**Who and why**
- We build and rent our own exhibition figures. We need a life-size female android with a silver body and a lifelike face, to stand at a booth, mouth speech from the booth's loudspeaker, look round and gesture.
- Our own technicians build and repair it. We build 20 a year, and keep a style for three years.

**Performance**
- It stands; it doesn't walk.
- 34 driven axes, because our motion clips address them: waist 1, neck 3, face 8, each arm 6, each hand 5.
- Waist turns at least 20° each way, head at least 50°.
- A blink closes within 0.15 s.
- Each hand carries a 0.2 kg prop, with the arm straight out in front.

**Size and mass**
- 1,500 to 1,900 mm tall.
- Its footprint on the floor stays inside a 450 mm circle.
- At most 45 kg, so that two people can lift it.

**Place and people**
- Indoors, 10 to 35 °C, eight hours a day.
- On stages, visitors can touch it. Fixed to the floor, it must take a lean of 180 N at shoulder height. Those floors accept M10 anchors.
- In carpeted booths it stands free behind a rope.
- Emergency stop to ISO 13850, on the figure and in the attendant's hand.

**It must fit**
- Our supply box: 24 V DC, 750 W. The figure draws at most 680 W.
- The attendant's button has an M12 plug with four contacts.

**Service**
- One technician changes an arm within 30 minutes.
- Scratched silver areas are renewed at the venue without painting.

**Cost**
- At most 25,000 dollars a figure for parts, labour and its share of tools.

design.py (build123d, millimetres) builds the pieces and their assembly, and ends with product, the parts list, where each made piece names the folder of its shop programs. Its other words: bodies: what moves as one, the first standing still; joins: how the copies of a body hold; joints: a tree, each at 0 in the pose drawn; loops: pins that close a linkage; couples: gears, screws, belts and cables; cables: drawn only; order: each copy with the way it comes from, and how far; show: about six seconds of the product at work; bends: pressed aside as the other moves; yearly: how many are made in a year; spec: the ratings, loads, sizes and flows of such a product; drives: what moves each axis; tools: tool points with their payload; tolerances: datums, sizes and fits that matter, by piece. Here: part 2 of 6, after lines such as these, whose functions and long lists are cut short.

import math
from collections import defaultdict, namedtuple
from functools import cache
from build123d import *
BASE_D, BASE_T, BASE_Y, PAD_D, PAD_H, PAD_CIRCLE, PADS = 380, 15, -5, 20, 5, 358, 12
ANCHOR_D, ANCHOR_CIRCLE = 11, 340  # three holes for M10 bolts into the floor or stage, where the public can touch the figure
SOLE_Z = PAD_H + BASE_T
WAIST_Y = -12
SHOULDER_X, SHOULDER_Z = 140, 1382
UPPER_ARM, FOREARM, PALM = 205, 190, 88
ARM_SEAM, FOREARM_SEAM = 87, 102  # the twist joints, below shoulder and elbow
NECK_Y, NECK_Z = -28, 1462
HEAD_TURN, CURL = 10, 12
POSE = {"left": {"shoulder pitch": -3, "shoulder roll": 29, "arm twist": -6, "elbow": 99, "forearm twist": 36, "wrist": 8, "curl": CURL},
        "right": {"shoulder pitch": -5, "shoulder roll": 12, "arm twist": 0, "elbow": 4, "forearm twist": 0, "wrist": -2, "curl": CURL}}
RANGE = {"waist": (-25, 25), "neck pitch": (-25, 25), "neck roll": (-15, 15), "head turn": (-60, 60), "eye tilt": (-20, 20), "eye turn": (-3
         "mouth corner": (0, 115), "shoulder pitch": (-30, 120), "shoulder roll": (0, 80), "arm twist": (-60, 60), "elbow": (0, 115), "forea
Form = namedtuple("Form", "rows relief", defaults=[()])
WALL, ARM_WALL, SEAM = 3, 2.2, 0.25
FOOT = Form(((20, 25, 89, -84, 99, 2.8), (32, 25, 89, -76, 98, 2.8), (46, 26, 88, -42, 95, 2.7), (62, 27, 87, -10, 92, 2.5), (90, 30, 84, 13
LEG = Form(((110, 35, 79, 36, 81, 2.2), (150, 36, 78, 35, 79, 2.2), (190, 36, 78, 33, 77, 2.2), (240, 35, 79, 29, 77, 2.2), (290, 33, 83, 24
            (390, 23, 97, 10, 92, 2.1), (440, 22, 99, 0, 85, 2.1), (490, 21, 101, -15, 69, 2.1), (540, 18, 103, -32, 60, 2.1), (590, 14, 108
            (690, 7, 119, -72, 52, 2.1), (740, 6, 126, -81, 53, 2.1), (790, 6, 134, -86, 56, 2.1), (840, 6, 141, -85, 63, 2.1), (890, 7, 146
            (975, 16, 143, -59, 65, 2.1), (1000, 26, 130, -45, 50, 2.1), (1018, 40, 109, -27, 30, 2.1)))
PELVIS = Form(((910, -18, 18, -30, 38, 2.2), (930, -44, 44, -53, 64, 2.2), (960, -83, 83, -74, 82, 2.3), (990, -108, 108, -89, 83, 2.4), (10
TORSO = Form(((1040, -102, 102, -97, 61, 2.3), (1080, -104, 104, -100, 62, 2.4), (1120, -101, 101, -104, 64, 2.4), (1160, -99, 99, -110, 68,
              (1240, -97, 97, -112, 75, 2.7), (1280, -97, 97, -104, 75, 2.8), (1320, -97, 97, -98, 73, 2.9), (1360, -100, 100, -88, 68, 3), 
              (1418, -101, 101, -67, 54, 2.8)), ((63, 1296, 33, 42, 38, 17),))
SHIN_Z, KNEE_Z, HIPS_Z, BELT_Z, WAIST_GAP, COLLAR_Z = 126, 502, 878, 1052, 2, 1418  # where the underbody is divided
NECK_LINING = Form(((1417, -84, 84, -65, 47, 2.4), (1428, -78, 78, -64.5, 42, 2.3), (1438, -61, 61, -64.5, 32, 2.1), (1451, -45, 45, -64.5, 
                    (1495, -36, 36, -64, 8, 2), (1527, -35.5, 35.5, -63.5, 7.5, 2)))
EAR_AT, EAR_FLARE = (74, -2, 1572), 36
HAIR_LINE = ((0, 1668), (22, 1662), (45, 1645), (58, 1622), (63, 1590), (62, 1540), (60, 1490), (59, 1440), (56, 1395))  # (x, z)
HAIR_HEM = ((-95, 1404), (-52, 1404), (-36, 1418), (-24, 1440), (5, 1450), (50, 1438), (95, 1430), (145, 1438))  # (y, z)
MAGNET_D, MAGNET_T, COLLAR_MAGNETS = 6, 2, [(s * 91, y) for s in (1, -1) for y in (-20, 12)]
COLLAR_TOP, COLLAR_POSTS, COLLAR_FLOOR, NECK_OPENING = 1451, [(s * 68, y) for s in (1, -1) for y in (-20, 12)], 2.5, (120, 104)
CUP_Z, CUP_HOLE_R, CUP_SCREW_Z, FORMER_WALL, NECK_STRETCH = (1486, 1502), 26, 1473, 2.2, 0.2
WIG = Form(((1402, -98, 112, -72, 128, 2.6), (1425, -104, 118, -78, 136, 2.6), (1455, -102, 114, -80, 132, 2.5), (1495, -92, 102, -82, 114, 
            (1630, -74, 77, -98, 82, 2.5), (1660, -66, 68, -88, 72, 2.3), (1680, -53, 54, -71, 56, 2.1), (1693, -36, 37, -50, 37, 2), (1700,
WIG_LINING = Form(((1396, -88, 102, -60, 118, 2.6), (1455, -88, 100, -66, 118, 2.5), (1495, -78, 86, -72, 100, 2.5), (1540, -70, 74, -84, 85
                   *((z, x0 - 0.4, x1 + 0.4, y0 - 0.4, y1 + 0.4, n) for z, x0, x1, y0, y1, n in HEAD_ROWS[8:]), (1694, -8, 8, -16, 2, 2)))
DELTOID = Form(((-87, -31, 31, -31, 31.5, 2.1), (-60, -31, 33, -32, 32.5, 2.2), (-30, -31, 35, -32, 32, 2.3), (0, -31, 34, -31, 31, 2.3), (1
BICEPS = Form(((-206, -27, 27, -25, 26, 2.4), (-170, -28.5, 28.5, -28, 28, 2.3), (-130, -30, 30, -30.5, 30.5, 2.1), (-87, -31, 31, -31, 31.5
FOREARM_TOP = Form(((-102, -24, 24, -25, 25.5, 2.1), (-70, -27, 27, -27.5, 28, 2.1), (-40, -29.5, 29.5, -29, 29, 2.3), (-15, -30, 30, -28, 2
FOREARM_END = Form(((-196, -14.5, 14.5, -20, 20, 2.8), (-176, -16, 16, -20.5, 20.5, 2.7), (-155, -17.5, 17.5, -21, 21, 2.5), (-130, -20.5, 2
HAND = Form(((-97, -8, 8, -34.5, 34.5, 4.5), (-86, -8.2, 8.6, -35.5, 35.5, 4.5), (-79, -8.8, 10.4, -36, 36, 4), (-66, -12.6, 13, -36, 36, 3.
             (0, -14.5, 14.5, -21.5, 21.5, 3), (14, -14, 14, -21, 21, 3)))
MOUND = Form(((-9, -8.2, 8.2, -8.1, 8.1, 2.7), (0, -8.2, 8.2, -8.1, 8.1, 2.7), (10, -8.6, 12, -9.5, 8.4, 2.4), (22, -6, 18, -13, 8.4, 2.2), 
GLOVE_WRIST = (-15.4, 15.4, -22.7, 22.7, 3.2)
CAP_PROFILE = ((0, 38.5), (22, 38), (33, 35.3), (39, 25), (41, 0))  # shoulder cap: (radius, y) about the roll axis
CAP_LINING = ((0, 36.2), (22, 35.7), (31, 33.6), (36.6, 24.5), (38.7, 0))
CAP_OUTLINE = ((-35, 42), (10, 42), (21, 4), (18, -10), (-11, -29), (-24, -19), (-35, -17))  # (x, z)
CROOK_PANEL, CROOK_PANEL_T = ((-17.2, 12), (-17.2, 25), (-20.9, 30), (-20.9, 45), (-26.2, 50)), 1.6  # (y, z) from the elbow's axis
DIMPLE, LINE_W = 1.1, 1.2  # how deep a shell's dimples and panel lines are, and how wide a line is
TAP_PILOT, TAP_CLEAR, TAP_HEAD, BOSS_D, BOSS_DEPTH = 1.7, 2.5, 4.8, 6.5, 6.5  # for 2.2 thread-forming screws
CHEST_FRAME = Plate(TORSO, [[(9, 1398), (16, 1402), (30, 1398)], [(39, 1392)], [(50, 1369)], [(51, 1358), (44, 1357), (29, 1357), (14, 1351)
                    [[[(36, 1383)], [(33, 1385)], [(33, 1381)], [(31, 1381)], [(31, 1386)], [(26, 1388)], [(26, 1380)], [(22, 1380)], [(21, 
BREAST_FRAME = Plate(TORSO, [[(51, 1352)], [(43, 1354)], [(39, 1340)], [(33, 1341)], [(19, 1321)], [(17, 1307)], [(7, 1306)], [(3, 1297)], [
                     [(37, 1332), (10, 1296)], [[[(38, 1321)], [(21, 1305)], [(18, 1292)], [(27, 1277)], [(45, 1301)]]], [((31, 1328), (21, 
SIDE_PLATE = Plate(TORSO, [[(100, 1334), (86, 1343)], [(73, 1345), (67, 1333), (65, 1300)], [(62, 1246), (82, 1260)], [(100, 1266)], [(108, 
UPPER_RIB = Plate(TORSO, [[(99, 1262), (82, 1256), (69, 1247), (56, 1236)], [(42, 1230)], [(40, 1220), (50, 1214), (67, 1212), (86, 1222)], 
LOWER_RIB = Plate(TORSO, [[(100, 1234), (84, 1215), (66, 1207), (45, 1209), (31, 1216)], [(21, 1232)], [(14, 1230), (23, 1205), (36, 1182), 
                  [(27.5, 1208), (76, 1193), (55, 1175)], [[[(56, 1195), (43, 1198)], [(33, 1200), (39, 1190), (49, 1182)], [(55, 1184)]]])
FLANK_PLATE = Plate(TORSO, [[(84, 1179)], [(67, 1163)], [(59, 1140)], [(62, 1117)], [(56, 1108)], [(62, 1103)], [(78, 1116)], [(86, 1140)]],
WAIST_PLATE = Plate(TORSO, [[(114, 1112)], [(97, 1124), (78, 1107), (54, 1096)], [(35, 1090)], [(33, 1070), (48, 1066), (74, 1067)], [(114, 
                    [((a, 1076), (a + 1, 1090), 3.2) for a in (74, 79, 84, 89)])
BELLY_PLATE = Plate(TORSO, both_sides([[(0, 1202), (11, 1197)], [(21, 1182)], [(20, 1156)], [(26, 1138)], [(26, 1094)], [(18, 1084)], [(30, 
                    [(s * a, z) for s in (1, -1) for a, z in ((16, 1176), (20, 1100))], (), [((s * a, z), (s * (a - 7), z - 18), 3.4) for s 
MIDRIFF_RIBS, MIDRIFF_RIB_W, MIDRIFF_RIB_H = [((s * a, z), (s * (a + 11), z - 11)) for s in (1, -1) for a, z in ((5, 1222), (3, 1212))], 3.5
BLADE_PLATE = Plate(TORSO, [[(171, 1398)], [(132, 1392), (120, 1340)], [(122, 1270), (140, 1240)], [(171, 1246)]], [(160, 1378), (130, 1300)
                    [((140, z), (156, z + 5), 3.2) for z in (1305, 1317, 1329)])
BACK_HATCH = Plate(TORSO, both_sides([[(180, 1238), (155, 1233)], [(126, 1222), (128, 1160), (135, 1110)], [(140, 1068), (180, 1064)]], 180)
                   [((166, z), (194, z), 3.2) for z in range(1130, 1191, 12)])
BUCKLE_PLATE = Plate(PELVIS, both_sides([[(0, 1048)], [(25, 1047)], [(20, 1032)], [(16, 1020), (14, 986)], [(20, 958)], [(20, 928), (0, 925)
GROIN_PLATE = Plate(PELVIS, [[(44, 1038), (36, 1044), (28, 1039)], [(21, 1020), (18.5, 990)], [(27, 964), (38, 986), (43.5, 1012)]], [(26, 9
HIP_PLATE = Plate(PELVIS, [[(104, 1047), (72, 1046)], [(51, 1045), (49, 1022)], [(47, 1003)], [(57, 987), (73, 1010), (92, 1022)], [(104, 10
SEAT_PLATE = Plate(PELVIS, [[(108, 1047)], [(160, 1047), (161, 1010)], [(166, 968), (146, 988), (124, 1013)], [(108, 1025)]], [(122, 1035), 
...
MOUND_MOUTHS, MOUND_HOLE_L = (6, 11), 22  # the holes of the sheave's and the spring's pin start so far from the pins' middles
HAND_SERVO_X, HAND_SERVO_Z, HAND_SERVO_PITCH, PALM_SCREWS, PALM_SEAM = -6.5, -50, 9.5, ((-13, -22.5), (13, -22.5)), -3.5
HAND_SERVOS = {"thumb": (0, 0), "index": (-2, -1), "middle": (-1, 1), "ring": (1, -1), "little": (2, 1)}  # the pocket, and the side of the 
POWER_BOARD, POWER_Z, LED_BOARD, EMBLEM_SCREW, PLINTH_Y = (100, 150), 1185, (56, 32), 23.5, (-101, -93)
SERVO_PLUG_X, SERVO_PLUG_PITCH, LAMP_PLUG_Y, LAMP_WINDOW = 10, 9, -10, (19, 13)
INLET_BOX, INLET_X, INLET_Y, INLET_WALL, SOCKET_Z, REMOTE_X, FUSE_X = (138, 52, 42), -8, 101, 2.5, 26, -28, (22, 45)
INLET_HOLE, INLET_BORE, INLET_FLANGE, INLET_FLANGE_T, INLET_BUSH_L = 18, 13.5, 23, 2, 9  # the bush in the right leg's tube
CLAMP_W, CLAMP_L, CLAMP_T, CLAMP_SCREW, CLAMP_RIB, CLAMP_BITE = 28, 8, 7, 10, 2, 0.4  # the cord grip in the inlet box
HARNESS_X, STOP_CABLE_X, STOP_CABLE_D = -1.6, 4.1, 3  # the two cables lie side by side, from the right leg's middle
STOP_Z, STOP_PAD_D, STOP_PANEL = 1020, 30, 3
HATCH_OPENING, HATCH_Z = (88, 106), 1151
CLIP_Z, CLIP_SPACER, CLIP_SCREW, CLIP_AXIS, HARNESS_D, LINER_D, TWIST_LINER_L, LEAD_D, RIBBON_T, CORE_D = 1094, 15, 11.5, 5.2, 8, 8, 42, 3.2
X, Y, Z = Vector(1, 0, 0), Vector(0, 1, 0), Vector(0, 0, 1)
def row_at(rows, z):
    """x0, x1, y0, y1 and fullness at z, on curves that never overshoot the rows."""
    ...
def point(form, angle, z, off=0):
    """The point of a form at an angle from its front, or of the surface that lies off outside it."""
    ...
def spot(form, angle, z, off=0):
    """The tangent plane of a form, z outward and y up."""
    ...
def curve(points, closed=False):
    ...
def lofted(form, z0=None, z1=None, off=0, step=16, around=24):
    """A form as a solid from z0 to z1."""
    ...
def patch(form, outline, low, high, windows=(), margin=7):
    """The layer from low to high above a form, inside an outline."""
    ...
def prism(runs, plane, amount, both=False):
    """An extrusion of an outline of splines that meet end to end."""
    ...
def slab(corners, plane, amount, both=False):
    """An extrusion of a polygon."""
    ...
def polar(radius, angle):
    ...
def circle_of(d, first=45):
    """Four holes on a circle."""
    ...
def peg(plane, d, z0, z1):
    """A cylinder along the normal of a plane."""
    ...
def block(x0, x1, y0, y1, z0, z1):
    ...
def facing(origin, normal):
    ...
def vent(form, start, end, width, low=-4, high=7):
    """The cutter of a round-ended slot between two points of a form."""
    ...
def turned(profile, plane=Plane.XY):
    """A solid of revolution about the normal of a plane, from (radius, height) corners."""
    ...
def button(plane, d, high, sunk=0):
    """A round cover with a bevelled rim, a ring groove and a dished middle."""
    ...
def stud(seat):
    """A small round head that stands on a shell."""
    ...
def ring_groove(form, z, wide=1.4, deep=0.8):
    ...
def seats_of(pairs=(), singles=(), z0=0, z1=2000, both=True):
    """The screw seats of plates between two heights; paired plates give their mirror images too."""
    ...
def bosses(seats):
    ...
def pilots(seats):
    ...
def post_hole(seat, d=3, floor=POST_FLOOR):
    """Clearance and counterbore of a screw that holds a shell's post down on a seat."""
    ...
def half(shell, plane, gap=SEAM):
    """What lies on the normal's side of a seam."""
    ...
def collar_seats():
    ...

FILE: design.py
def cup_seats():
    """Where the cup's tabs lie on the lugs of the neck's yoke."""
    return [facing((0, NECK_Y + s * (LUG_AT + LUG_T + RUN / 2), CUP_SCREW_Z), Y * s) for s in (1, -1)]


def make_neck_cup():
    """The top of the neck's skin is stretched over it, and so tilts with the head; the head's lead lies in it in a loose turn"""
    low, high = CUP_Z
    with BuildPart() as cup:
        add(lofted(NECK_LINING, low, high, NECK_STRETCH, 5))
        add([lofted(NECK_LINING, low + FORMER_WALL, high, -FORMER_WALL, 5), peg(facing((0, NECK_Y, low), Z), 2 * CUP_HOLE_R, 0, FORMER_WALL)], mode=Mode.SUBTRACT)
        for seat in cup_seats():
            y, way = seat.origin.Y, seat.z_dir.Y
            add(block(-6, 6, y, y + way * (POST_FLOOR + 0.5), CUP_SCREW_Z - 4.5, low + FORMER_WALL))
            add(peg(seat, CLEAR[3], 0, POST_FLOOR + 1), mode=Mode.SUBTRACT)
    return cup.part


def make_wig():
    """Straight hair to the shoulders, parted in the middle and falling in locks."""
    def lock(angle, z):
        return point(WIG, angle, z, min(1, (WIG.rows[-1][0] - z) / 110) * (0.8 * math.sin(math.radians(24 * angle)) + 0.7 * math.sin(math.radians(13 * angle + 40))))

    levels = [WIG.rows[0][0] + polar(WIG.rows[-1][0] - WIG.rows[0][0], a)[1] for a in range(0, 91, 5)]
    right = [(-x, z) for x, z in HAIR_LINE]
    with BuildPart() as wig:
        add(Solid.make_loft([Wire([curve([lock(a * 3.75 + 182, z) for a in range(96)], True)]) for z in levels]))
        add(lofted(WIG_LINING, step=9), mode=Mode.SUBTRACT)
        add(prism([HAIR_LINE, (HAIR_LINE[-1], right[-1]), right[::-1]], Plane.XZ.offset(10), 110), mode=Mode.SUBTRACT)
        add(prism([HAIR_HEM, (HAIR_HEM[-1], (145, 1380)), ((145, 1380), (-95, 1380)), ((-95, 1380), HAIR_HEM[0])], Plane.YZ, 140, both=True), mode=Mode.SUBTRACT)
        with BuildSketch(Plane.YZ):
            with Locations(EAR_AT[1:]):
                Ellipse(13.5, 21)
        extrude(amount=100, both=True, mode=Mode.SUBTRACT)
        add(block(-0.6, 0.6, -95, -30, 1662, 1710), mode=Mode.SUBTRACT)  # parting
    return wig.part


# ================================================================ black underbody and feet
def tube_at(z):
    """The leg tube's section at a height, from the leg's middle plane."""
    lean = math.radians(TUBE_LEAN)
    return Plane((LEG_X, TUBE_FOOT_Y - (z - TUBE_Z[0]) * math.tan(lean), z), (1, 0, 0), (0, -math.sin(lean), math.cos(lean)))


def tube_seat(z, way):
    """Where a post meets the leg tube: way is -1 in front and 1 behind."""
    section = tube_at(z)
    return Plane(section.origin, (1, 0, 0), section.y_dir * way).offset(TUBE_D / 2)


LEG_PLATES = (THIGH_PLATE, THIGH_SIDE_PLATE, THIGH_LOW_PLATE, THIGH_INNER_PLATE, THIGH_REAR_PLATE, KNEE_PLATE, SHIN_PLATE, CALF_PLATE, CALF_INNER_PLATE, CALF_REAR_PLATE)
HIP_PLATES = (GROIN_PLATE, HIP_PLATE, SEAT_PLATE)
TORSO_PLATES = (CHEST_FRAME, BREAST_FRAME, SIDE_PLATE, UPPER_RIB, LOWER_RIB, FLANK_PLATE, WAIST_PLATE, BLADE_PLATE)


@cache
def leg_sleeve(form, z0, z1, posts, step=16):
    """A length of the leg's shell, with saddle posts to the tube and bosses for the plates."""
    feet, seats = [tube_seat(z, way) for z in posts for way in (1, -1)], seats_of(LEG_PLATES, (), z0, z1, both=False)
    with BuildPart() as sleeve:
        add(lofted(form, z0, z1, step=step))
        add(lofted(form, z0 - 1, z1 + 1, -WALL, step).cut(*(peg(f, POST_D + 1, -2, 120) for f in feet)), mode=Mode.SUBTRACT)
        if seats:
            add(bosses(seats))
        add([peg(tube_at(z0), TUBE_D, -10, z1 - z0 + 10), *(post_hole(f) for f in feet)], mode=Mode.SUBTRACT)
        if seats:
            add(pilots(seats), mode=Mode.SUBTRACT)
    return sleeve.part


def leg_half(name, way):
    z0, z1 = {"shin": (SHIN_Z, KNEE_Z - SEAM), "thigh": (KNEE_Z + SEAM, HIPS_Z - SEAM)}[name]
    return half(leg_sleeve(LEG, z0, z1, LEG_POSTS[name]), tube_seat(z0, way).offset(-TUBE_D / 2))


@cache
def make_shin_front_left():
    with BuildPart() as shin:
        add(leg_half("shin", -1))
        add([stud(spot(LEG, *at)) for at in SHIN_STUDS])
    return shin.part


def make_shin_front_right():
    return mirror(make_shin_front_left(), Plane.YZ)


@cache
def make_shin_back_left():
    return leg_half("shin", 1)


def make_shin_back_right():
    return mirror(make_shin_back_left(), Plane.YZ)


@cache
def make_thigh_front_left():
    return leg_half("thigh", -1)


def make_thigh_front_right():
    return mirror(make_thigh_front_left(), Plane.YZ)


@cache
def make_thigh_back_left():
    return leg_half("thigh", 1)


def make_thigh_back_right():
    return mirror(make_thigh_back_left(), Plane.YZ)


def foot_half(way):
    return half(leg_sleeve(FOOT, SOLE_Z, FOOT.rows[-1][0], LEG_POSTS["foot"], 7), tube_seat(SOLE_Z, way).offset(-TUBE_D / 2))


def make_instep():
    toe_seam = Plane((LEG_X, -8, 58), (1, 0, 0), (0, -0.8, -0.6))
    with BuildPart() as instep:
        add(foot_half(-1))
        add((toe_seam * Box(90, 160, 4, mode=Mode.PRIVATE)).cut(lofted(FOOT, SOLE_Z - 1, 80, -1.2, 7)), mode=Mode.SUBTRACT)
        add(peg(facing((LEG_X - 6, 29.5, 120), (1, 0, 0)), 9, 0, 12))  # the ankle's knuckle
        add([vent(FOOT, (0, 119), (0, 114), 10, -1.5, 2), *(stud(spot(FOOT, *at)) for at in INSTEP_STUDS)])  # its tongue, and the studs
    return instep.part


def make_heel():
    with BuildPart() as heel:
        add(foot_half(1))
        add(peg(facing((LEG_X, 80, SOLE_Z + SOCKET_Z), (0, 1, 0)), 16, 0, 30), mode=Mode.SUBTRACT)  # way for the harness
    return heel.part


def hip_seats():
    return [facing((s * HIP_POST_X, y, BRIDGE_Z + STEEL_T / 2), (0, way, 0)) for s in (1, -1) for y, way in zip(BRIDGE_Y, (-1, 1))]


@cache
def hips_shell():
    """The pelvis and the tops of both thighs."""
    def hips(off, z0, z1):
        thigh = lofted(LEG, HIPS_Z + SEAM + off, LEG.rows[-1][0] + off, off, 10)
        return lofted(PELVIS, z0, z1, off, 10).fuse(thigh, thigh.mirror(Plane.YZ))

    seats = seats_of(HIP_PLATES, [BUCKLE_PLATE]) + seats_of(LEG_PLATES, z0=HIPS_Z)
    with BuildPart() as shell:
        add(hips(0, PELVIS.rows[0][0], BELT_Z))
        add(hips(-WALL, PELVIS.rows[0][0] + WALL, BELT_Z - WALL).cut(*(peg(s, POST_D + 1, 0, 60) for s in hip_seats())), mode=Mode.SUBTRACT)
        add(bosses(seats))
        add([*pilots(seats), *(post_hole(s) for s in hip_seats()), peg(facing((0, WAIST_Y, BELT_Z), (0, 0, 1)), 2 * WAIST_OPENING, -4, 1)], mode=Mode.SUBTRACT)
    return shell.part


def make_hips_front():
    return half(hips_shell(), facing((0, 10, 0), (0, -1, 0)))


def stop_seat():
    """The emergency stop stands in the small of the back, at the height of a hand"""
    return spot(PELVIS, 180, STOP_Z, 0.5)

def make_hips_back():
    seat = stop_seat()
    with BuildPart() as back:
        add(half(hips_shell(), facing((0, 10, 0), (0, 1, 0))))
        add(peg(seat, STOP_PAD_D + 6, -STOP_PANEL - 2, 0))
        add([peg(seat, STOP_PAD_D, -10, -STOP_PANEL), peg(seat, 16.2, -10, 1)], mode=Mode.SUBTRACT)
    return back.part


def back_seats():
    return [facing((x, SPINE_Y + SPINE_T, z), (0, 1, 0)) for x, z in BACK_POSTS]


def tie_seats():
    return [facing((x, 0, z), (0, 1, 0)) for x, z in TORSO_TIES]


@cache
def torso_shell():
    seats, bottom = seats_of(TORSO_PLATES, [BELLY_PLATE, BACK_HATCH]), BELT_Z + WAIST_GAP
    columns = [*(peg(s, POST_D + 1, 0, 60) for s in back_seats()), *(peg(s, POST_D, -120, 120) for s in tie_seats())]
    w, h = LED_BOARD[0] / 2, LED_BOARD[1] / 2
    with BuildPart() as shell:
        add(lofted(TORSO, bottom, COLLAR_Z, around=36))
        add(lofted(TORSO, bottom + WALL, COLLAR_Z - 4, -WALL, around=36).cut(*columns), mode=Mode.SUBTRACT)
        add([*bosses(seats), block(-w - 1, w + 1, PLINTH_Y[0], PLINTH_Y[1] + 2, EMBLEM_Z - h - 1.5, EMBLEM_Z + h + 1.5)])
        add([*pilots(seats), *(post_hole(s) for s in back_seats() + tie_seats()), peg(facing((0, WAIST_Y, bottom), (0, 0, 1)), 2 * WAIST_OPENING, -1, 4),
             peg(facing((0, 0, SHOULDER_Z), (1, 0, 0)), ROUND_L.d + 3, -120, 120), block(-w - 0.3, w + 0.3, PLINTH_Y[1], -84, EMBLEM_Z - h - 0.3, EMBLEM_Z + h + 0.3),
             *(peg(facing((x, y, COLLAR_Z), Z), MAGNET_D + BOND, -MAGNET_T, 1) for x, y in COLLAR_MAGNETS), *pilots(collar_seats())], mode=Mode.SUBTRACT)
        with BuildSketch(Plane.XY.offset(COLLAR_Z - 5)):
            with Locations((0, -8)):
                RectangleRounded(*NECK_OPENING, 40)
        extrude(amount=6, mode=Mode.SUBTRACT)
    return shell.part


def make_torso_front():
    w, h = LAMP_WINDOW
    with BuildPart() as front:
        add(half(torso_shell(), facing((0, 0, 0), (0, -1, 0)), 0))
        add([vent(TORSO, *rib, MIDRIFF_RIB_W, -2, MIDRIFF_RIB_H) for rib in MIDRIFF_RIBS])
        add([*(peg(s, 2.3, -12, 0) for s in tie_seats()), block(-w, w, -105, -85, EMBLEM_Z - h, EMBLEM_Z + h), block(-29, 29, -110, PLINTH_Y[0], EMBLEM_Z - 17.5, EMBLEM_Z + 17.5),
             *(peg(facing((s * EMBLEM_SCREW, -105, EMBLEM_Z), (0, 1, 0)), TAP_CLEAR, 0, 15) for s in (1, -1))], mode=Mode.SUBTRACT)
    return front.part


def make_torso_back():
    """Air comes in through the hatch, which uncovers the computer, and leaves under the blade plates. A key reaches the spine's four screws under the hatch"""
    louvres = [vent(TORSO, *v, low=-WALL - 3) for v in BLADE_PLATE.vents]
    with BuildPart() as back:
        add(half(torso_shell(), facing((0, 0, 0), (0, 1, 0)), 0))
        add([*louvres, *(v.mirror(Plane.YZ) for v in louvres), *(peg(facing((x, SPINE_Y + SPINE_T, z), Y), KEY_HOLE, 0, 50) for x, z in SPINE_BOLTS)], mode=Mode.SUBTRACT)
        with BuildSketch(Plane.XZ.offset(-SPINE_Y - SPINE_T)):
            with Locations((0, HATCH_Z)):
                RectangleRounded(*HATCH_OPENING, 8)
        extrude(amount=-50, mode=Mode.SUBTRACT)
    return back.part


def make_emblem():
    """The diffuser over the blue lamps; its face is on z."""
    thick = PLINTH_Y[0] - EMBLEM_Y
    with BuildPart() as emblem:
        with BuildSketch():
            RectangleRounded(EMBLEM_W, EMBLEM_H, 2)
        extrude(amount=thick)
        chamfer(emblem.faces().sort_by(Axis.Z)[-1].edges(), 0.8)
        add([peg(facing((s * EMBLEM_SCREW, 0, 0), (0, 0, 1)), TAP_PILOT, 0, thick - 1) for s in (1, -1)], mode=Mode.SUBTRACT)
    return emblem.part


def make_inlet_bush():
    """Lines the hole by which the cables enter the leg's tube; both mouths are flared. Its z runs outward from the tube's face"""
    r, bore, tube = (INLET_HOLE - PIN_PLAY) / 2, INLET_BORE / 2, facing((0, 0, -TUBE_D / 2), Y)
    with BuildPart() as bush:
        with BuildSketch(Plane.XY.offset(INLET_FLANGE_T)):
            Circle(INLET_FLANGE / 2)
        extrude(amount=-INLET_FLANGE_T - TUBE_WALL)
        add(peg(tube, TUBE_D + RUN, -INLET_FLANGE, INLET_FLANGE), mode=Mode.SUBTRACT)
        add(peg(Plane.XY, 2 * r, -INLET_BUSH_L, INLET_FLANGE_T))
        Hole(bore)
        fillet([edge for edge in bush.edges().filter_by(GeomType.CIRCLE) if abs(edge.radius - bore) < 0.01], 1.4)
    return bush.part


CLAMP_AT = Pos(-LEG_X - INLET_X, CLAMP_L / 2, SOCKET_Z)  # in the inlet box


def clamp_grooves():
    """The beds of the two cables in the cord grip, each with a rib that bites into the jacket."""
    def bed(r):
        side = [(0, CLAMP_L), (r + RUN, CLAMP_L), (r + RUN, CLAMP_RIB), (r - CLAMP_BITE, CLAMP_RIB / 2)]
        return [*side, *((radius, -z) for radius, z in reversed(side))]

    return [turned(bed(d / 2), Plane((x, 0, 0), X, Y)) for x, d in ((HARNESS_X, HARNESS_D), (STOP_CABLE_X + 1.5, STOP_CABLE_D))]


def clamp_seats():
    return [facing((s * CLAMP_SCREW, 0, -CLAMP_T), -Z) for s in (1, -1)]


def make_cord_clamp():
    """Two screws draw it up against the saddle in the inlet box"""
    with BuildPart() as bar:
        with BuildSketch():
            RectangleRounded(CLAMP_W, CLAMP_L, 2)
            with GridLocations(2 * CLAMP_SCREW, 0, 2, 1):
                Circle(CLEAR[3] / 2, mode=Mode.SUBTRACT)
        extrude(amount=-CLAMP_T)
        add(clamp_grooves(), mode=Mode.SUBTRACT)
    return bar.part


def make_inlet_box():
    """Holds the sockets of the supply and of the attendant's stop, the inlet's fuses and the cord grip behind the heels"""
    (w, long, high), t, grip = INLET_BOX, INLET_WALL, CLAMP_W / 2 + 0.5
    panel = [(-LEG_X, SUPPLY_THREAD), (REMOTE_X, REMOTE_THREAD), *((x, FUSE_THREAD) for x in FUSE_X)]
    with BuildPart() as box:
        add(block(-w / 2, w / 2, 0, long, 0, high))
        fillet(box.faces().sort_by(Axis.Z)[-1].edges().filter_by(Axis.Y), 5)
        add(block(-w / 2 - 10, w / 2 + 10, long / 2 - 7, long / 2 + 7, 0, POST_FLOOR))
        add([block(t - w / 2, w / 2 - t, t, long - t, -1, high - t), CLAMP_AT * block(-grip, grip, -CLAMP_L, CLAMP_L, -high, 0),
             *(peg(facing((x - INLET_X, long, SOCKET_Z), Y), d + RUN, -t, 1) for x, d in panel), *(peg(facing((s * (w / 2 + 5), long / 2, 0), Z), CLEAR[4], 0, 5) for s in (1, -1))], mode=Mode.SUBTRACT)
        add(CLAMP_AT * block(-grip, grip, -CLAMP_L / 2, CLAMP_L / 2, 0, high - t - SOCKET_Z))  # the grip's saddle
        add([CLAMP_AT * cutter for cutter in (*clamp_grooves(), *(peg(s, 2.3, -17, 0) for s in clamp_seats()))], mode=Mode.SUBTRACT)
    return box.part


# ================================================================ arm shells and hands
ACROSS, AHEAD = facing((0, 0, 0), (1, 0, 0)), facing((0, 0, 0), (0, 1, 0))
TWIST_Z = -BOX_L.tail - ADAPTER_T - ROUND_M.long  # the front face of each twist servo, in its link
FOREARM_TWIST_Z = -FORK_REACH - FORK_BASE - ROUND_S.long


def cheek_at(servo):
    """From the middle of a box servo to the inner face of its fork."""
    return servo.high / 2 + servo.proud


def idler_at(servo):
    """The same for the cheek that holds its idler."""
    return cheek_at(servo) + FORK_PLAY


def cartridge(servo):
    """Heights above a round servo's face: the top of the bearings, of the housing and of the shaft."""
    top = servo.proud + 2 * servo.bearing.wide
    return top, top + servo.proud - 0.5, top + 2 * servo.proud - 1


def flat_seat(servo, angle, z):
    """A tapped flat on a round servo, at an angle from the link's front."""
    x, y = polar(1, angle - 90)
    return facing((0, 0, z), (x, y, 0)).offset(servo.d / 2 - FLAT_DEPTH)


def shell_seats(link, way):
    """Where the screws of a link's outer (1) or inner (-1) shell go into its frame."""
    side = (way, 0, 0)
    if link == "deltoid":
        return [facing((way * BOX_L.wide / 2, y, FLANK_HOLE - BOX_L.tail), side) for y in (-13, 13)] + [flat_seat(ROUND_M, 45, TWIST_Z + FLANK_HOLE)] * (way > 0)
    if link == "biceps":
        plate, _, wide = BRACKET[BOX_M]
        return [facing((way * wide / 2, 0, TWIST_Z - cartridge(ROUND_M)[2] - plate / 2), side), facing((way * BOX_M.high / 2, 0, BOX_M.tail - 5 - UPPER_ARM), side)]
    if link == "forearm":
        rear, front = FOREARM_TWIST_Z + ROUND_S.long - FLANK_HOLE, FOREARM_TWIST_Z + FLANK_HOLE
        return [flat_seat(ROUND_S, way * 45, rear), flat_seat(ROUND_S, way * 135, front)] + [flat_seat(ROUND_S, 45, front)] * (way > 0)
    return [facing((way * (BOX_S.wide / 2 + BRACKET[BOX_S][1]), -5, z), side) for z in WRIST_POSTS]


def arm_sleeve(link, form, z0, z1, room_top, raised=(), step=12):
    """A link's shell before it is divided, with the posts of both halves."""
    seats, screw = shell_seats(link, 1) + shell_seats(link, -1), 3 if link in ("deltoid", "biceps") else 2.5
    with BuildPart() as sleeve:
        add(lofted(form, z0, z1, step=step))
        add(lofted(form, z0 - 1, room_top, -ARM_WALL, step).cut(*(peg(s, 2 * screw + 3, 0, 30) for s in seats)), mode=Mode.SUBTRACT)
        if raised:
            add(raised)
        add([post_hole(s, screw) for s in seats], mode=Mode.SUBTRACT)
    return sleeve.part


def arm_half(sleeve, way):
    return half(sleeve, facing((0, 0, 0), (way, 0, 0)), SEAM)


@cache
def deltoid_shell():
    pad = patch(DELTOID, [[(58, -9), (90, -13)], [(122, -9)], [(118, 21)], [(62, 21)]], -1, 2.8, margin=3)
    crease = [patch(DELTOID, [[(a, -34), (b, -25)], [(c, -15)], [(c, -13.5), (b, -23.4)], [(a, -32.4)]], -0.8, 2) for a, b, c in ((2, 36, 62), (178, 144, 118))]
    with BuildPart() as shell:
        add(arm_sleeve("deltoid", DELTOID, 0.5 - ARM_SEAM, DELTOID.rows[-1][0], 28, [pad], 7))
        add([ring_groove(DELTOID, -43), *crease, vent(DELTOID, (14, -62), (10, -76), 5), vent(DELTOID, (-12, -66), (-38, -60), 4), vent(DELTOID, (45, -50), (38, -50), 6, -DIMPLE)], mode=Mode.SUBTRACT)
        add(vent(DELTOID, (82, -2), (98, -2), 11, 1.2), mode=Mode.SUBTRACT)  # the recess in the pad
        add([peg(AHEAD, 32, -40, 40), slab([(15, 0), (8, 40), (-45, 40), (-45, -28), (-24, -28), (-18, -15), (0, -15)], Plane.XZ, 40, both=True)], mode=Mode.SUBTRACT)  # the yoke's sweep
    return shell.part


@cache
def make_deltoid_outer_left():
    return arm_half(deltoid_shell(), 1)


def make_deltoid_outer_right():
    return mirror(make_deltoid_outer_left(), Plane.YZ)


@cache
def make_deltoid_inner_left():
    return arm_half(deltoid_shell(), -1)


def make_deltoid_inner_right():
    return mirror(make_deltoid_inner_left(), Plane.YZ)


def cap_seats(way):
    return [facing((y, way * (cheek_at(BOX_L) + FORK_CHEEK), x), (0, way, 0)) for x, y in CAP_POSTS]


def make_shoulder_cap_front():
    """Half of the cap on the left shoulder's yoke; the right shoulder has it behind."""
    def dome(profile):
        with BuildPart() as solid:
            with BuildSketch():
                with BuildLine():
                    Spline(*((r, -y) for r, y in profile), tangents=((1, 0), (0, 1)))
                    Polyline((profile[-1][0], 0), (0, 0), (0, -profile[0][1]))
                make_face()
            revolve(axis=Axis.Y)
        return solid.part

    face = Plane.XZ.offset(CAP_PROFILE[0][1])
    with BuildPart() as cap:
        add(dome(CAP_PROFILE))
        add(dome(CAP_LINING).cut(*(peg(s, POST_D, 0, 15) for s in cap_seats(-1))), mode=Mode.SUBTRACT)
        add(slab(CAP_OUTLINE, Plane.XZ.offset(SEAM), 45), mode=Mode.INTERSECT)
        add([*(post_hole(s) for s in cap_seats(-1)), peg(ACROSS, ROUND_L.d + 3, -45, -FORK_REACH),
             block(-FORK_REACH - FORK_BASE - 0.4, 0, -cheek_at(BOX_L) - FORK_CHEEK, 0, -FORK_W / 2 - 0.4, FORK_W / 2 + 0.4)], mode=Mode.SUBTRACT)
        add([turned([(5, -1.2), (7, -1.2), (7, 1), (5, 1)], face), peg(face, 3, -1.2, 1), peg(face.shift_origin(face.from_local_coords((2, 20))), 6, -6, 1),
             peg(face.shift_origin(face.from_local_coords((-20, 12))), 16, -2, 1)], mode=Mode.SUBTRACT)
    return cap.part


@cache
def make_shoulder_cap_back():
    return mirror(make_shoulder_cap_front(), Plane.XZ)


def crook(way):
    """What the upper arm (1) or the forearm (-1) gives up for the elbow to bend."""
    y, z = polar(80, 90 + (178 - RANGE["elbow"][1]) / 2)
    return slab([(0, way * 0.5), (y, way * z), (-80, -way * 40), (45, -way * 40), (45, way * 0.5)], Plane.YZ, 40, both=True)


@cache
def biceps_shell():
    elbow = Pos(0, 0, -UPPER_ARM)
    covers = [button(shell_seats("biceps", way)[1].offset(10), 30, 5.5) for way in (1, -1)]
    with BuildPart() as guard:  # a barrel round the servo's nose, and the sunk panel above it
        with BuildSketch(Plane.YZ):
            Circle(22)
            with Locations((23, 5)):
                Rectangle(3.6, 7)
            Circle(20, mode=Mode.SUBTRACT)
            Polygon((0, 0), (-30, 25), (30, 25), (30, 9), (12, 9), align=None, mode=Mode.SUBTRACT)
            Polygon(*((y + CROOK_PANEL_T, z + 0.6) for y, z in CROOK_PANEL), *reversed(CROOK_PANEL), align=None)
        extrude(amount=13, both=True)
        add(block(-7, 7, -25, -10, -14, 8), mode=Mode.SUBTRACT)
    with BuildPart() as shell:
        add(arm_sleeve("biceps", BICEPS, -UPPER_ARM - 1, -ARM_SEAM - 1, -ARM_SEAM, covers))
        add([elbow * crook(1), *(elbow * peg(facing((0, 0, 0), (way, 0, 0)), 38, 15, 40) for way in (1, -1)),
             elbow * Rot(X=-RANGE["elbow"][1] - 2) * block(-25.5, 25.5, -FORK_W / 2 - 0.5, FORK_W / 2 + 0.5, -40, 0)], mode=Mode.SUBTRACT)
        add([*(vent(BICEPS, (9, z), (9, z - 12), 6) for z in (-108, -132)), vent(BICEPS, (96, -128), (96, -142), 3), vent(BICEPS, (48, -97), (42, -97), 6)], mode=Mode.SUBTRACT)
        add([vent(BICEPS, (32, -150), (14, -149), LINE_W, -DIMPLE), vent(BICEPS, (32, -152), (33, -166), LINE_W, -DIMPLE)], mode=Mode.SUBTRACT)
        add(elbow * guard.part)
    return shell.part


@cache
def make_biceps_outer_left():
    return arm_half(biceps_shell(), 1)


def make_biceps_outer_right():
    return mirror(make_biceps_outer_left(), Plane.YZ)


@cache
def make_biceps_inner_left():
    return arm_half(biceps_shell(), -1)


def make_biceps_inner_right():
    return mirror(make_biceps_inner_left(), Plane.YZ)


@cache
def forearm_shell():
    with BuildPart() as shell:
        add(arm_sleeve("forearm", FOREARM_TOP, 0.5 - FOREARM_SEAM, 2, 3, [button(spot(FOREARM_TOP, 88, -76, -1.5), 18, 5)]))
        add([crook(-1), *(vent(FOREARM_TOP, (4, z), (14, z), 6.5) for z in range(-55, -96, -10)), *(vent(FOREARM_TOP, (96, a), (96, b), 4) for a, b in ((-30, -58), (-90, -104)))], mode=Mode.SUBTRACT)
        add(vent(FOREARM_TOP, (50, -82), (42, -82), 6, -DIMPLE), mode=Mode.SUBTRACT)
        add([button(facing((0, 0, 0), (way, 0, 0)).offset(27.2), 35, 6) for way in (1, -1)])  # round covers on the elbow's axis
    return shell.part


@cache
def make_forearm_outer_left():
    return arm_half(forearm_shell(), 1)


def make_forearm_outer_right():
    return mirror(make_forearm_outer_left(), Plane.YZ)


@cache
def make_forearm_inner_left():
    return arm_half(forearm_shell(), -1)


def make_forearm_inner_right():
    return mirror(make_forearm_inner_left(), Plane.YZ)


@cache
def cuff_shell():
    wrist, side = Pos(0, 0, -FOREARM), cheek_at(BOX_S) - 0.7
    with BuildPart() as shell:
        add(arm_sleeve("cuff", FOREARM_END, FOREARM_END.rows[0][0], -FOREARM_SEAM - 1, -FOREARM_SEAM))
        add([*(wrist * block(-20, 20, s * side, s * 30, -10, 3) for s in (1, -1)), *(wrist * peg(facing((0, 0, 0), (0, s, 0)), 2 * CHEEK_R + 1.2, side, 30) for s in (1, -1))], mode=Mode.SUBTRACT)
        add([vent(FOREARM_END, (3, -110), (3, -168), 3.5), vent(FOREARM_END, (100, -100), (100, -134), 3.5), vent(FOREARM_END, (36, -151), (36, -157), 5)], mode=Mode.SUBTRACT)
        add(vent(FOREARM_END, (50, -112), (44, -112), 6, -DIMPLE), mode=Mode.SUBTRACT)
    return shell.part


@cache
def make_cuff_outer_left():
    return arm_half(cuff_shell(), 1)


def make_cuff_outer_right():
    return mirror(make_cuff_outer_left(), Plane.YZ)


@cache
def make_cuff_inner_left():
    return arm_half(cuff_shell(), -1)


def make_cuff_inner_right():
    return mirror(make_cuff_inner_left(), Plane.YZ)


def knuckle_slot(r, x=0):
    """The room for a segment's tongue in the piece before it, about the pin."""
    w, reach = TONGUE / 2 + RUN, r + FINGER_GAP
    return peg(ACROSS, 2 * reach, x - w, x + w).fuse(block(x - w, x + w, 0, 20, -20, reach), block(x - w, x + w, -20, 1, -20, 2.5))


def barrel(r, wide, x=0):
    """A knuckle's cheeks, rounded so that they turn inside the glove."""
    with BuildPart() as part:
        add(peg(ACROSS, 2 * r, x - wide / 2, x + wide / 2))
        fillet(part.edges().filter_by(GeomType.CIRCLE), 0.8 * r)
    return part.part


def beyond(*kept):
    """What lies beyond a knuckle's pin, outside its round end."""
    return block(-40, 40, -20, 20, -20, 0).cut(*kept)


def cross_pins(long, bend=0, next_bend=0):
    """(y, z) of a crossed link's pins in its segment, at the angles of the two knuckles."""
    y, z = polar(CROSS_R, CROSS_ANGLES[1] + next_bend)
    return polar(CROSS_R, CROSS_ANGLES[0] - bend), (y, z - long)


def cross_link_l(long):
    return round(math.dist(*cross_pins(long)), 2)


def next_bend(long, bend):
    """The angle that a segment's link gives the next knuckle."""
    y, z = cross_pins(long, bend)[0]
    reach = math.hypot(y, z + long)
    return math.degrees(math.atan2(z + long, y) - math.acos((reach ** 2 + CROSS_R ** 2 - cross_link_l(long) ** 2) / (2 * reach * CROSS_R))) - CROSS_ANGLES[1]


def pin_hole(at, x0, x1, fit):
    return Drilling((x0, *at), X * math.copysign(1, x1 - x0), FINGER_PIN + fit, abs(x1 - x0), "ream")


def segment_holes(long, knuckle, last):
    """A segment turns on the pin at its root and grips the others."""
    holes = [pin_hole((0, 0), TONGUE / 2, -TONGUE / 2, PIN_FIT)]
    if knuckle:
        holes.append(pin_hole(cross_pins(0)[1], TONGUE / 2, -TONGUE / 2, -PIN_FIT))
    if not last:
        (y, z), w = cross_pins(0)[0], KNUCKLES[knuckle + 1][1] / 2 + 0.5
        holes += [pin_hole(at, w, -w, -PIN_FIT) for at in [(0, -long), (y, z - long)][:2 - knuckle]]
    return holes


def segment_form(long, knuckle, last):
    (r0, w0), (r1, w1) = KNUCKLES[knuckle], (5.4, 12) if last else KNUCKLES[knuckle + 1]
    rows = [(-long / 2, -(w0 + w1) / 4, (w0 + w1) / 4, -(r0 + r1) / 2 + 0.2, (r0 + r1) / 2 + 0.3, 2.5), (0, -w0 / 2, w0 / 2, -r0 - 0.1, r0 + 0.1, 2.7), (r0 + 1, -w0 / 2, w0 / 2, -r0 - 0.1, r0 + 0.1, 2.7)]
    if last:
        return Form(((-long, -1.8, 1.8, -2.2, 0.6, 2), (1.5 - long, -4, 4, -4, 2.8, 2), (5 - long, -5.6, 5.6, -5.1, 4.9, 2.2), *rows))
    return Form((*((z, -w1 / 2, w1 / 2, -r1 - 0.1, r1 + 0.1, 2.7) for z in (-long - r1 - 1, -long)), *rows))


def segment(long, knuckle, last):
    """A finger's segment: it turns about x, points down and closes toward y."""
    (r0, w0), most, lane, eye = KNUCKLES[knuckle], RANGE["curl"][1], CROSS_LINK_T / 2 + RUN, CROSS_LINK_EYE / 2 + 0.3
    reach, slit = r0 + FINGER_GAP, cross_pins(0)[1][1] - eye
    with BuildPart() as part:
        add(lofted(segment_form(long, knuckle, last), step=2 if last else 7, around=16))
        add(Rot(X=180) * beyond(peg(ACROSS, 2 * r0, -w0, w0)), mode=Mode.SUBTRACT)
        for s in (1, -1):
            x0, x1 = sorted((s * TONGUE / 2, s * w0))
            add([peg(ACROSS, 2 * reach, x0, x1), block(x0, x1, 0, 20, -reach, 20), block(x0, x1, -20, 1, -2.5, 20)], mode=Mode.SUBTRACT)
        add(block(CROSS_LINK_X - lane, CROSS_LINK_X + lane, -10, 10, slit, 10), mode=Mode.SUBTRACT)
        if not last:
            r1, w1 = KNUCKLES[knuckle + 1]
            add([Pos(0, 0, -long) * beyond(barrel(r1, w1 - 0.2)), Pos(0, 0, -long) * knuckle_slot(r1)], mode=Mode.SUBTRACT)
            near, far = cross_pins(long)[0], cross_pins(long, most, most)[1]
            with BuildSketch(Plane.YZ.offset(CROSS_LINK_X)):  # the link's lane
                Polygon((-CROSS_R, 0), (far[0], -long), (CROSS_R, -long), (near[0], 0), align=None)
                offset(amount=eye)
            extrude(amount=lane, both=True, mode=Mode.SUBTRACT)
            with BuildSketch(Plane.YZ):  # the way of the link's first pin
                SlotArc(Edge.make_circle(CROSS_R, Plane.XY, CROSS_ANGLES[0] - most - 2, CROSS_ANGLES[0] + 1), FINGER_PIN + 2 * PIN_PLAY)
            extrude(amount=w0, both=True, mode=Mode.SUBTRACT)
        if not knuckle:
            with BuildSketch(Plane.YZ.offset(CORD_X)):  # the cords' groove, round their pulley and their bollard
                with Locations((0, GROOVE_FLOOR)):
                    Rectangle(3 * r0, 3 * r0, align=(Align.CENTER, Align.MIN))
                Circle(CORD_AT - CORD_D / 2, mode=Mode.SUBTRACT)
                with Locations(polar(BOLLARD_R, BOLLARD_ANGLE)):
                    Circle(BOLLARD_D / 2, mode=Mode.SUBTRACT)
            extrude(amount=CORD_GROOVE / 2, both=True, mode=Mode.SUBTRACT)
        add(drilled(segment_holes(long, knuckle, last)), mode=Mode.SUBTRACT)
    return part.part


# Each segment's length, the knuckle that it turns on, and whether it is a tip.
SEGMENTS = {**{name: (long, 0, False) for name, long in ROOT_L.items()}, "Finger middle": (MIDDLE_L, 1, False), "Finger tip": (TIP_L, 2, True), "Thumb tip": (TIP_L + 2, 1, True)}


def make_finger_root():
    return segment(*SEGMENTS["Finger root"])


def make_long_finger_root():
    return segment(*SEGMENTS["Long finger root"])


def make_short_finger_root():
    return segment(*SEGMENTS["Short finger root"])


def make_finger_middle():
    return segment(*SEGMENTS["Finger middle"])


def make_finger_tip():
    return segment(*SEGMENTS["Finger tip"])


def make_thumb_tip():
    return segment(*SEGMENTS["Thumb tip"])


def cross_link_holes(name):
    return down([(0, 0), (0, cross_link_l(SEGMENTS[name][0]))], CROSS_LINK_T, FINGER_PIN + PIN_FIT, "ream")


def cross_link(name):
    holes = cross_link_holes(name)
    with BuildPart() as part:
        with BuildSketch():
            Rectangle(CROSS_LINK_W, holes[1].at[1], align=(Align.CENTER, Align.MIN))
            with Locations(*(hole.at[:2] for hole in holes)):
                Circle(CROSS_LINK_EYE / 2)
            fillet([v for v in vertices() if abs(abs(v.X) - CROSS_LINK_W / 2) < 0.01], 1)
        extrude(amount=CROSS_LINK_T)
        add(drilled(holes), mode=Mode.SUBTRACT)
    return part.part


def make_finger_root_link():
    return cross_link("Finger root")


def make_long_finger_root_link():
    return cross_link("Long finger root")


def make_short_finger_root_link():
    return cross_link("Short finger root")


def make_finger_middle_link():
    return cross_link("Finger middle")


def digit_root(name):
    """A digit's first pin in the left hand."""
    if name == "thumb":
        return Pos(*THUMB_AT) * Rot(X=-THUMB_SPREAD) * Rot(Z=90 - THUMB_TWIST)
    return Pos(0, FINGERS[name][0], -PALM) * Rot(Z=90)


def hand_servo(name):
    return Location(Plane((HAND_SERVO_X, HAND_SERVOS[name][0] * HAND_SERVO_PITCH, HAND_SERVO_Z), (0, -1, 0), (-1, 0, 0)))


def in_hand(name, *at):
    """A point of the hand, given from a digit's first pin."""
    return (digit_root(name) * Pos(*at)).position


def spring_anchor(name):
    """The middle of the pin that a digit's spring hangs on: the pin lies along x, and the spring along z."""
    lean = Rot(Y=THUMB_SPRING_LEAN) * Rot(Z=90) if name == "thumb" else Location()
    return digit_root(name) * Pos(0, SPRING_Y) * lean * Pos(0, 0, SPRING_REACH) * Rot(X=180)


def cord_start(name):
    """Where a digit's cord leaves its drum."""
    way = Vector(0, *polar(1, 77)) if name == "thumb" else Y * HAND_SERVOS[name][1]
    return hand_servo(name).position - X * DRUM_CORD_Z + way * DRUM_CORD_R


@cache
def thumb_sheave():
    """The sheave's middle plane, and the cord's two straight runs from it: to the drum and to the knuckle."""
    corner, ends = in_hand("thumb", *SHEAVE_CORNER), (cord_start("thumb"), in_hand("thumb", 0, CORD_AT, 0))
    a, b = ((end - corner).normalized() for end in ends)
    slant = math.radians(a.get_angle(b) / 2)
    middle = Plane(corner + (a + b).normalized() * SHEAVE_CORD_R / math.sin(slant), -a, a.cross(b))
    return middle, [(corner + way * SHEAVE_CORD_R / math.tan(slant), end) for way, end in zip((a, b), ends)]


@cache
def hand_solid():
    r, w = KNUCKLES[0]
    with BuildPart() as hand:
        add(lofted(HAND, step=7, around=32))
        add(digit_root("thumb") * lofted(MOUND, step=5, around=16).cut(beyond(barrel(r, w - 0.2), peg(ACROSS, 2 * WEB_R, -w, w)), knuckle_slot(r)))
    return hand.part


def thumb_ways():
    """The sheave's pocket, which is open under the glove, and the straight passages of the thumb's cord"""
    middle, runs = thumb_sheave()
    with BuildPart() as pocket:
        with BuildSketch(middle):
            with Locations((SHEAVE_D, 0)):
                SlotCenterToCenter(2 * SHEAVE_D, SHEAVE_D + 2 * RUN)
        extrude(amount=SHEAVE_T / 2 + RUN, both=True)
    return [pocket.part, *(peg(facing(start, end - start), d, 0, (end - start).length - short) for (start, end), d, short in zip(runs, (2.4, 2.8), (20, 4)))]


def palm_window(gap=0):
    return block(-30, PALM_SEAM, -25 - gap, 25 + gap, -72 - gap, -19 + gap)


def palm_seats():
    return [facing((PALM_SEAM, y, z), (-1, 0, 0)) for y, z in PALM_SCREWS]


def mound_pins():
    """The middles of the two pins in the thumb's mound, the sheave's and the spring's; each lies along z."""
    return thumb_sheave()[0], Plane(spring_anchor("thumb") * Rot(Y=90))

def hand_holes():
    """The wrist's seat and dowels, and the digits' pins. The long pins slide through the first two lugs, pass the middle one, and are pressed into the last two."""
    pins = [(0, 0), cross_pins(0)[0]]
    wrist = [Drilling((0, -idler_at(BOX_S) - 7, 0), Y, B685.outside + BOND, 7, "ream"), *dowel_holes(BOX_S, Plane((0, cheek_at(BOX_S) + POST_FLOOR, 0), X, Y), POST_FLOOR, -PIN_FIT)]
    fingers = [pin_hole(at, s * HAND_EDGE, s * MIDDLE_LUG, -s * PIN_FIT) for at in (*pins, (SPRING_Y, SPRING_REACH)) for s in (-1, 1)]
    frames = [(Plane(Pos(0, 0, -PALM) * Rot(Z=90)), fingers), (Plane(digit_root("thumb")), [pin_hole(at, -9, 9, -PIN_FIT)._replace(through=False) for at in pins])]
    mound = [Drilling(plane.offset(mouth).origin, -plane.z_dir, FINGER_PIN - PIN_FIT, MOUND_HOLE_L, "ream") for plane, mouth in zip(mound_pins(), MOUND_MOUTHS)]
    return wrist + mound + [h._replace(at=plane.from_local_coords(h.at), along=plane.x_dir * h.along.X) for plane, holes in frames for h in holes]


@cache
def make_hand_left():
    """The back of the hand, with the wrist's fork, five servo pockets, the springs' lanes and the knuckles."""
    (r, wide), side, knuckles = KNUCKLES[0], cheek_at(BOX_S), Pos(0, 0, -PALM) * Rot(Z=90)
    w, ends, (long, deep), idler = MICRO_W / 2 + 0.15, 0.15, FLARE, idler_at(BOX_S)
    pocket = block(-w, w, -MICRO_NOSE - ends, MICRO_TAIL + ends, -MICRO_H, 0).fuse(block(-w, w, -MICRO_NOSE - MICRO_EAR - ends, MICRO_TAIL + MICRO_EAR + ends, MICRO_EAR_Z, 0),
                                                                                  block(-1.7, 1.7, 0, MICRO_TAIL + MICRO_EAR + 1, 2 - MICRO_H, 0))
    mouth = [(-idler, CHEEK_R - long), (side, CHEEK_R - long), (side + deep, CHEEK_R), (-idler - deep, CHEEK_R)]
    lane = [(0, -2), (1.2, -2), (SPRING_LANE / 2, -0.4), (SPRING_LANE / 2, SPRING_REACH + r + 1), (0, SPRING_REACH + r + 1)]  # it runs out past the knuckle, where the spring goes in
    with BuildPart() as hand:
        add(hand_solid())
        add([block(-20, 20, -28, 28, -9, 20).cut(peg(AHEAD, 2 * CHEEK_R, -30, 30)), peg(AHEAD, 32, -idler, side), slab(mouth, Plane.YZ, 20, both=True)], mode=Mode.SUBTRACT)
        add([knuckles * beyond(peg(ACROSS, 2 * WEB_R, -40, 40), *(barrel(r, wide - 0.2, y) for y, _ in FINGERS.values())), *(knuckles * knuckle_slot(r, y) for y, _ in FINGERS.values())], mode=Mode.SUBTRACT)
        add([palm_window(SEAM), *(knuckles * peg(facing((0, *at), X), FINGER_PIN + PIN_PLAY, -MIDDLE_LUG - 0.1, MIDDLE_LUG + 0.1) for at in ((0, 0), cross_pins(0)[0], (SPRING_Y, SPRING_REACH)))],
            mode=Mode.SUBTRACT)
        add([*(hand_servo(name) * pocket for name in HAND_SERVOS), block(-6.4, 4, -29, 29, -70, -61), *(peg(s, TAP_PILOT, -9, 1) for s in palm_seats())], mode=Mode.SUBTRACT)  # a hook reaches the springs by the window
        add([block(-5, 8, -22, 22, -28.4, -25.6), block(-5, 8, -8, 8, -26, -19), block(2, 8, -8, 8, -22, -8)], mode=Mode.SUBTRACT)  # the leads are laid in from the palm; their plugs pass the last way
        add([turned(lane, Plane(spring_anchor(name))) for name in HAND_SERVOS], mode=Mode.SUBTRACT)
        for name in FINGERS:
            with BuildSketch(Plane(digit_root(name) * Pos(0, CORD_AT) * Rot(X=-4))):  # the cord runs through without touching
                SlotCenterToCenter(TONGUE - CORD_HOLE, CORD_HOLE)
            extrude(amount=28, mode=Mode.SUBTRACT)
        add([*thumb_ways(), *drilled(hand_holes())], mode=Mode.SUBTRACT)
        add([peg(AHEAD, B685.flange + 0.4, -30, B685.flange_t - B685.wide - idler), peg(AHEAD, BOX_S.horn_d + 1, side + POST_FLOOR, 30),
             *(peg(facing((x, 0, z), Y), CLEAR[BOX_S.screw], 10, 30) for x, z in circle_of(BOX_S.horn_circle))], mode=Mode.SUBTRACT)
    return hand.part


def make_hand_right():
    return mirror(make_hand_left(), Plane.YZ)


@cache
def make_palm_left():
    """Shuts the servos in, presses on their ears, and leaves their drums and cords free."""
    case_end, top, (sheave, drum) = HAND_SERVO_Z + MICRO_TAIL + 0.3, HAND_SERVO_X - 0.1, thumb_sheave()[1][0]
    with BuildPart() as palm:
        add(hand_solid())
        add(palm_window(), mode=Mode.INTERSECT)
        with BuildSketch(Plane.XZ):
            Polygon((0, -73), (top - 1, -73), (top - 2.4, HAND_SERVO_Z), (top, HAND_SERVO_Z), (top, case_end), (0, case_end), align=None)
        extrude(amount=26, both=True, mode=Mode.SUBTRACT)
        with BuildSketch(Plane.YZ):
            with Locations((0, HAND_SERVO_Z)):
                Rectangle(5 * HAND_SERVO_PITCH + RUN, DRUM_D + 2)
            SlotCenterPoint(((sheave.Y + drum.Y) / 2, (sheave.Z + drum.Z) / 2), (drum.Y, drum.Z), 2.4)
        extrude(amount=HAND_SERVO_X - MICRO_TOP - 0.4, mode=Mode.SUBTRACT)
        add([turned([(0, -1), (TAP_CLEAR / 2, -1), (TAP_CLEAR / 2, POST_FLOOR), (TAP_HEAD / 2, POST_FLOOR), (TAP_HEAD / 2, 20), (0, 20)], s) for s in palm_seats()], mode=Mode.SUBTRACT)
    return palm.part


def make_palm_right():
    return mirror(make_palm_left(), Plane.YZ)


# Each hand wears one thin silver stretch glove. It is drawn in lengths, one on each link, so that it follows the knuckles
def mitre(z, angle):
    """The plane that halves a knuckle's angle."""
    return Plane(Pos(0, 0, z) * Rot(X=angle / 2))


def glove_finger(name):
    long, knuckle, last = SEGMENTS[name]
    form, step = segment_form(long, knuckle, last), 2 if last else 7
    with BuildPart() as sleeve:
        add(lofted(form, form.rows[0][0] - GLOVE_T * last, None, GLOVE_T + GLOVE_PLAY, step, 16))
        add(lofted(form, off=GLOVE_PLAY, step=step, around=16), mode=Mode.SUBTRACT)
        split(bisect_by=mitre(0, -CURL * (1 if knuckle else 2)).offset(-0.1), keep=Keep.BOTTOM)
        if not knuckle:
            add(peg(ACROSS, 2 * WEB_R + 0.4, -10, 10), mode=Mode.SUBTRACT)
        if not last:
            split(bisect_by=mitre(-long, CURL).offset(0.1), keep=Keep.TOP)
    return sleeve.part


@cache
def glove_left():
    form, thumb = Form((*HAND.rows[:-2], (0, *GLOVE_WRIST), (HAND.rows[-1][0], *GLOVE_WRIST))), digit_root("thumb")
    open_ends = beyond(peg(ACROSS, 2 * WEB_R, -40, 40))

    def hand(off):
        return lofted(form, off=off, step=7, around=32).fuse(thumb * lofted(MOUND, off=off, step=5, around=16))

    with BuildPart() as glove:
        add(hand(GLOVE_T + GLOVE_PLAY))
        add(hand(GLOVE_PLAY), mode=Mode.SUBTRACT)
        add([Pos(0, 0, -PALM) * Rot(Z=90) * open_ends, thumb * (open_ends & block(-10, 10, -10, 10, -20, 1))], mode=Mode.SUBTRACT)
        split(bisect_by=Plane.XY, keep=Keep.BOTTOM)
    return glove.part


def glove_cuff(side):
    form = Form(((-FOREARM - 4, *GLOVE_WRIST), (-FOREARM + 10, -15.8, 15.8, *GLOVE_WRIST[2:]), (GLOVE_HEM, *row_at(FOREARM_END.rows, GLOVE_HEM))))
    with BuildPart() as cuff:
        add(lofted(form, off=GLOVE_T + GLOVE_PLAY, step=3, around=32))
        add(lofted(form, off=GLOVE_PLAY, step=3, around=32), mode=Mode.SUBTRACT)
        split(bisect_by=Plane(Pos(0, 0, -FOREARM) * Rot(Y=SIDES[side] * POSE[side]["wrist"])).offset(0.05), keep=Keep.TOP)
    return cuff.part


# ================================================================ machined frame
# A drilling starts on a face and runs along a direction. Kinds: "clear" and "sunk" pass a screw of that size, "tap", "ream", "plain".
Drilling = namedtuple("Drilling", "at along size depth kind through", defaults=[True])
SUNK_HEAD, DRILL_POINT = 2.24, 0.3  # diameters: ISO 10642 head, length of a 118 degree point


def drilled(holes):
    cutters = []
    for h in holes:
        r = CLEAR[h.size] / 2 if h.kind in ("clear", "sunk") else h.size / 2
        mouth = [(SUNK_HEAD * h.size / 2, 0), (r, SUNK_HEAD * h.size / 2 - r)] if h.kind == "sunk" else [(r, 0)]
        end = [(r, h.depth), (0, h.depth + 2 * r * DRILL_POINT * (h.kind == "ream" and not h.through))]
        if h.kind == "tap" and not h.through:
            core, floor = r - PITCH[h.size] / 2, h.depth + 3 * PITCH[h.size]
            end = [(r, h.depth), (core, h.depth), (core, floor), (0, floor + 2 * core * DRILL_POINT)]
        cutters.append(turned([(0, 0), *mouth, *end], facing(h.at, h.along)))
    return cutters


def threads_of(holes):
    return [{"male": False, "d": h.size, "pitch": PITCH[h.size], "from": list(Vector(h.at)), "to": list(Vector(h.at) + h.along * h.depth)} for h in holes if h.kind == "tap"]


def down(spots, top, size, kind):
    """Holes through a plate that lies on z = 0."""
    return [Drilling((x, y, top), -Z, size, top, kind) for x, y in spots]


def up(spots, top, size, kind):
    return [Drilling((x, y, 0), Z, size, top, kind) for x, y in spots]


def dowel_spots(d):
    return circle_of(d, 0)[::2]


def dowel_holes(servo, plane, depth, fit, through=True):
    """The reamed holes of a flange's dowels, from a face inward; fit is what they are over the dowels."""
    return [Drilling(plane.from_local_coords(at), -plane.z_dir, FLANGE_DOWEL[servo.screw][0] + fit, depth, "ream", through) for at in dowel_spots(servo.horn_circle)]


INLET_BOLTS = [(INLET_X + s * (INLET_BOX[0] / 2 + 5), INLET_Y + INLET_BOX[1] / 2) for s in (1, -1)]
BASE_BOLTS = [(s * LEG_X + x, y) for s in (1, -1) for x, y in FOOT_BOLTS]
BASE_HOLES = up(BASE_BOLTS, BASE_T, 8, "sunk") + [Drilling((x, y, BASE_T), -Z, 4, 8, "tap", False) for x, y in INLET_BOLTS]
BASE_HOLES += down([(x, BASE_Y + y) for x, y in (polar(ANCHOR_CIRCLE / 2, a) for a in (90, 210, 330))], BASE_T, ANCHOR_D, "plain")


def make_base_plate():
    with BuildPart() as plate:
        with BuildSketch():
            with Locations((0, BASE_Y)):
                Circle(BASE_D / 2)
        extrude(amount=BASE_T)
        add(drilled(BASE_HOLES), mode=Mode.SUBTRACT)
    return plate.part


FOOT_PLATE_HOLES = down(FOOT_BOLTS, STEEL_T, 8, "tap")


def make_foot_plate():
    with BuildPart() as plate:
        with BuildSketch():
            with Locations((0, sum(FOOT_PLATE_Y) / 2)):
                SlotOverall(FOOT_PLATE_Y[1] - FOOT_PLATE_Y[0], FOOT_PLATE_W, rotation=90)
        extrude(amount=STEEL_T)
        add(drilled(FOOT_PLATE_HOLES), mode=Mode.SUBTRACT)
    return plate.part


def make_foot_gusset():
    """Stands on edge between the foot's screws, and takes the leg's moment past them to the toe. It lies flat: its x is the figure's y."""
    def on_tube(high):
        return tube_at(TUBE_Z[0] + high).origin.Y - TUBE_D / 2 / math.cos(math.radians(TUBE_LEAN)), high

    with BuildPart() as gusset:
        with BuildSketch():
            Polygon((GUSSET_TOE_Y, 0), (on_tube(0)[0] - GUSSET_SNIPE, 0), on_tube(GUSSET_SNIPE), on_tube(GUSSET_H), (on_tube(GUSSET_H)[0] - GUSSET_NOSE, GUSSET_H), (GUSSET_TOE_Y, GUSSET_NOSE), align=None)
        extrude(amount=STEEL_T)
    return gusset.part


def along_tube(z):
    return (z - TUBE_Z[0]) / math.cos(math.radians(TUBE_LEAN))


TUBE_L, HIP_Y = along_tube(TUBE_Z[1]), tube_at(TUBE_Z[1]).origin.Y
TUBE_HOLES = [Drilling((0, way * TUBE_D / 2, along_tube(z)), Y * -way, 3, TUBE_WALL + 2, "tap") for posts in LEG_POSTS.values() for z in posts for way in (1, -1)]
TUBE_HOLES.append(Drilling((0, TUBE_D / 2, along_tube(TUBE_INLET_Z)), -Y, INLET_HOLE, INLET_BUSH_L, "plain"))


def make_leg_tube():
    level = Vector(0, *reversed(polar(1, TUBE_LEAN)))
    with BuildPart() as tube:
        with BuildSketch(Plane.XY.offset(-5)):
            Circle(TUBE_D / 2)
            Circle(TUBE_D / 2 - TUBE_WALL, mode=Mode.SUBTRACT)
        extrude(amount=TUBE_L + 10)
        split(bisect_by=facing((0, 0, 0), level), keep=Keep.TOP)
        split(bisect_by=facing((0, 0, TUBE_L), level), keep=Keep.BOTTOM)
        add(drilled(TUBE_HOLES), mode=Mode.SUBTRACT)
    return tube.part


LEG_HEAD_HOLES = down([(0, -HIP_BOLT), (0, HIP_BOLT)], STEEL_T, 8, "tap")


def make_leg_head():
    with BuildPart() as plate:
        with BuildSketch():
            RectangleRounded(*LEG_HEAD, 12)
            Circle(HARNESS_HOLE / 2, mode=Mode.SUBTRACT)
        extrude(amount=STEEL_T)
        add(drilled(LEG_HEAD_HOLES), mode=Mode.SUBTRACT)
    return plate.part


HIP_BOLTS = [(s * LEG_X, HIP_Y + t * HIP_BOLT) for s in (1, -1) for t in (1, -1)]
BRIDGE_FLOOR, BRIDGE_RECESS_D = STEEL_T - WAIST_RECESS, WAIST_HOUSING_D + 0.04  # the recess centres the housing on the servo's pilot
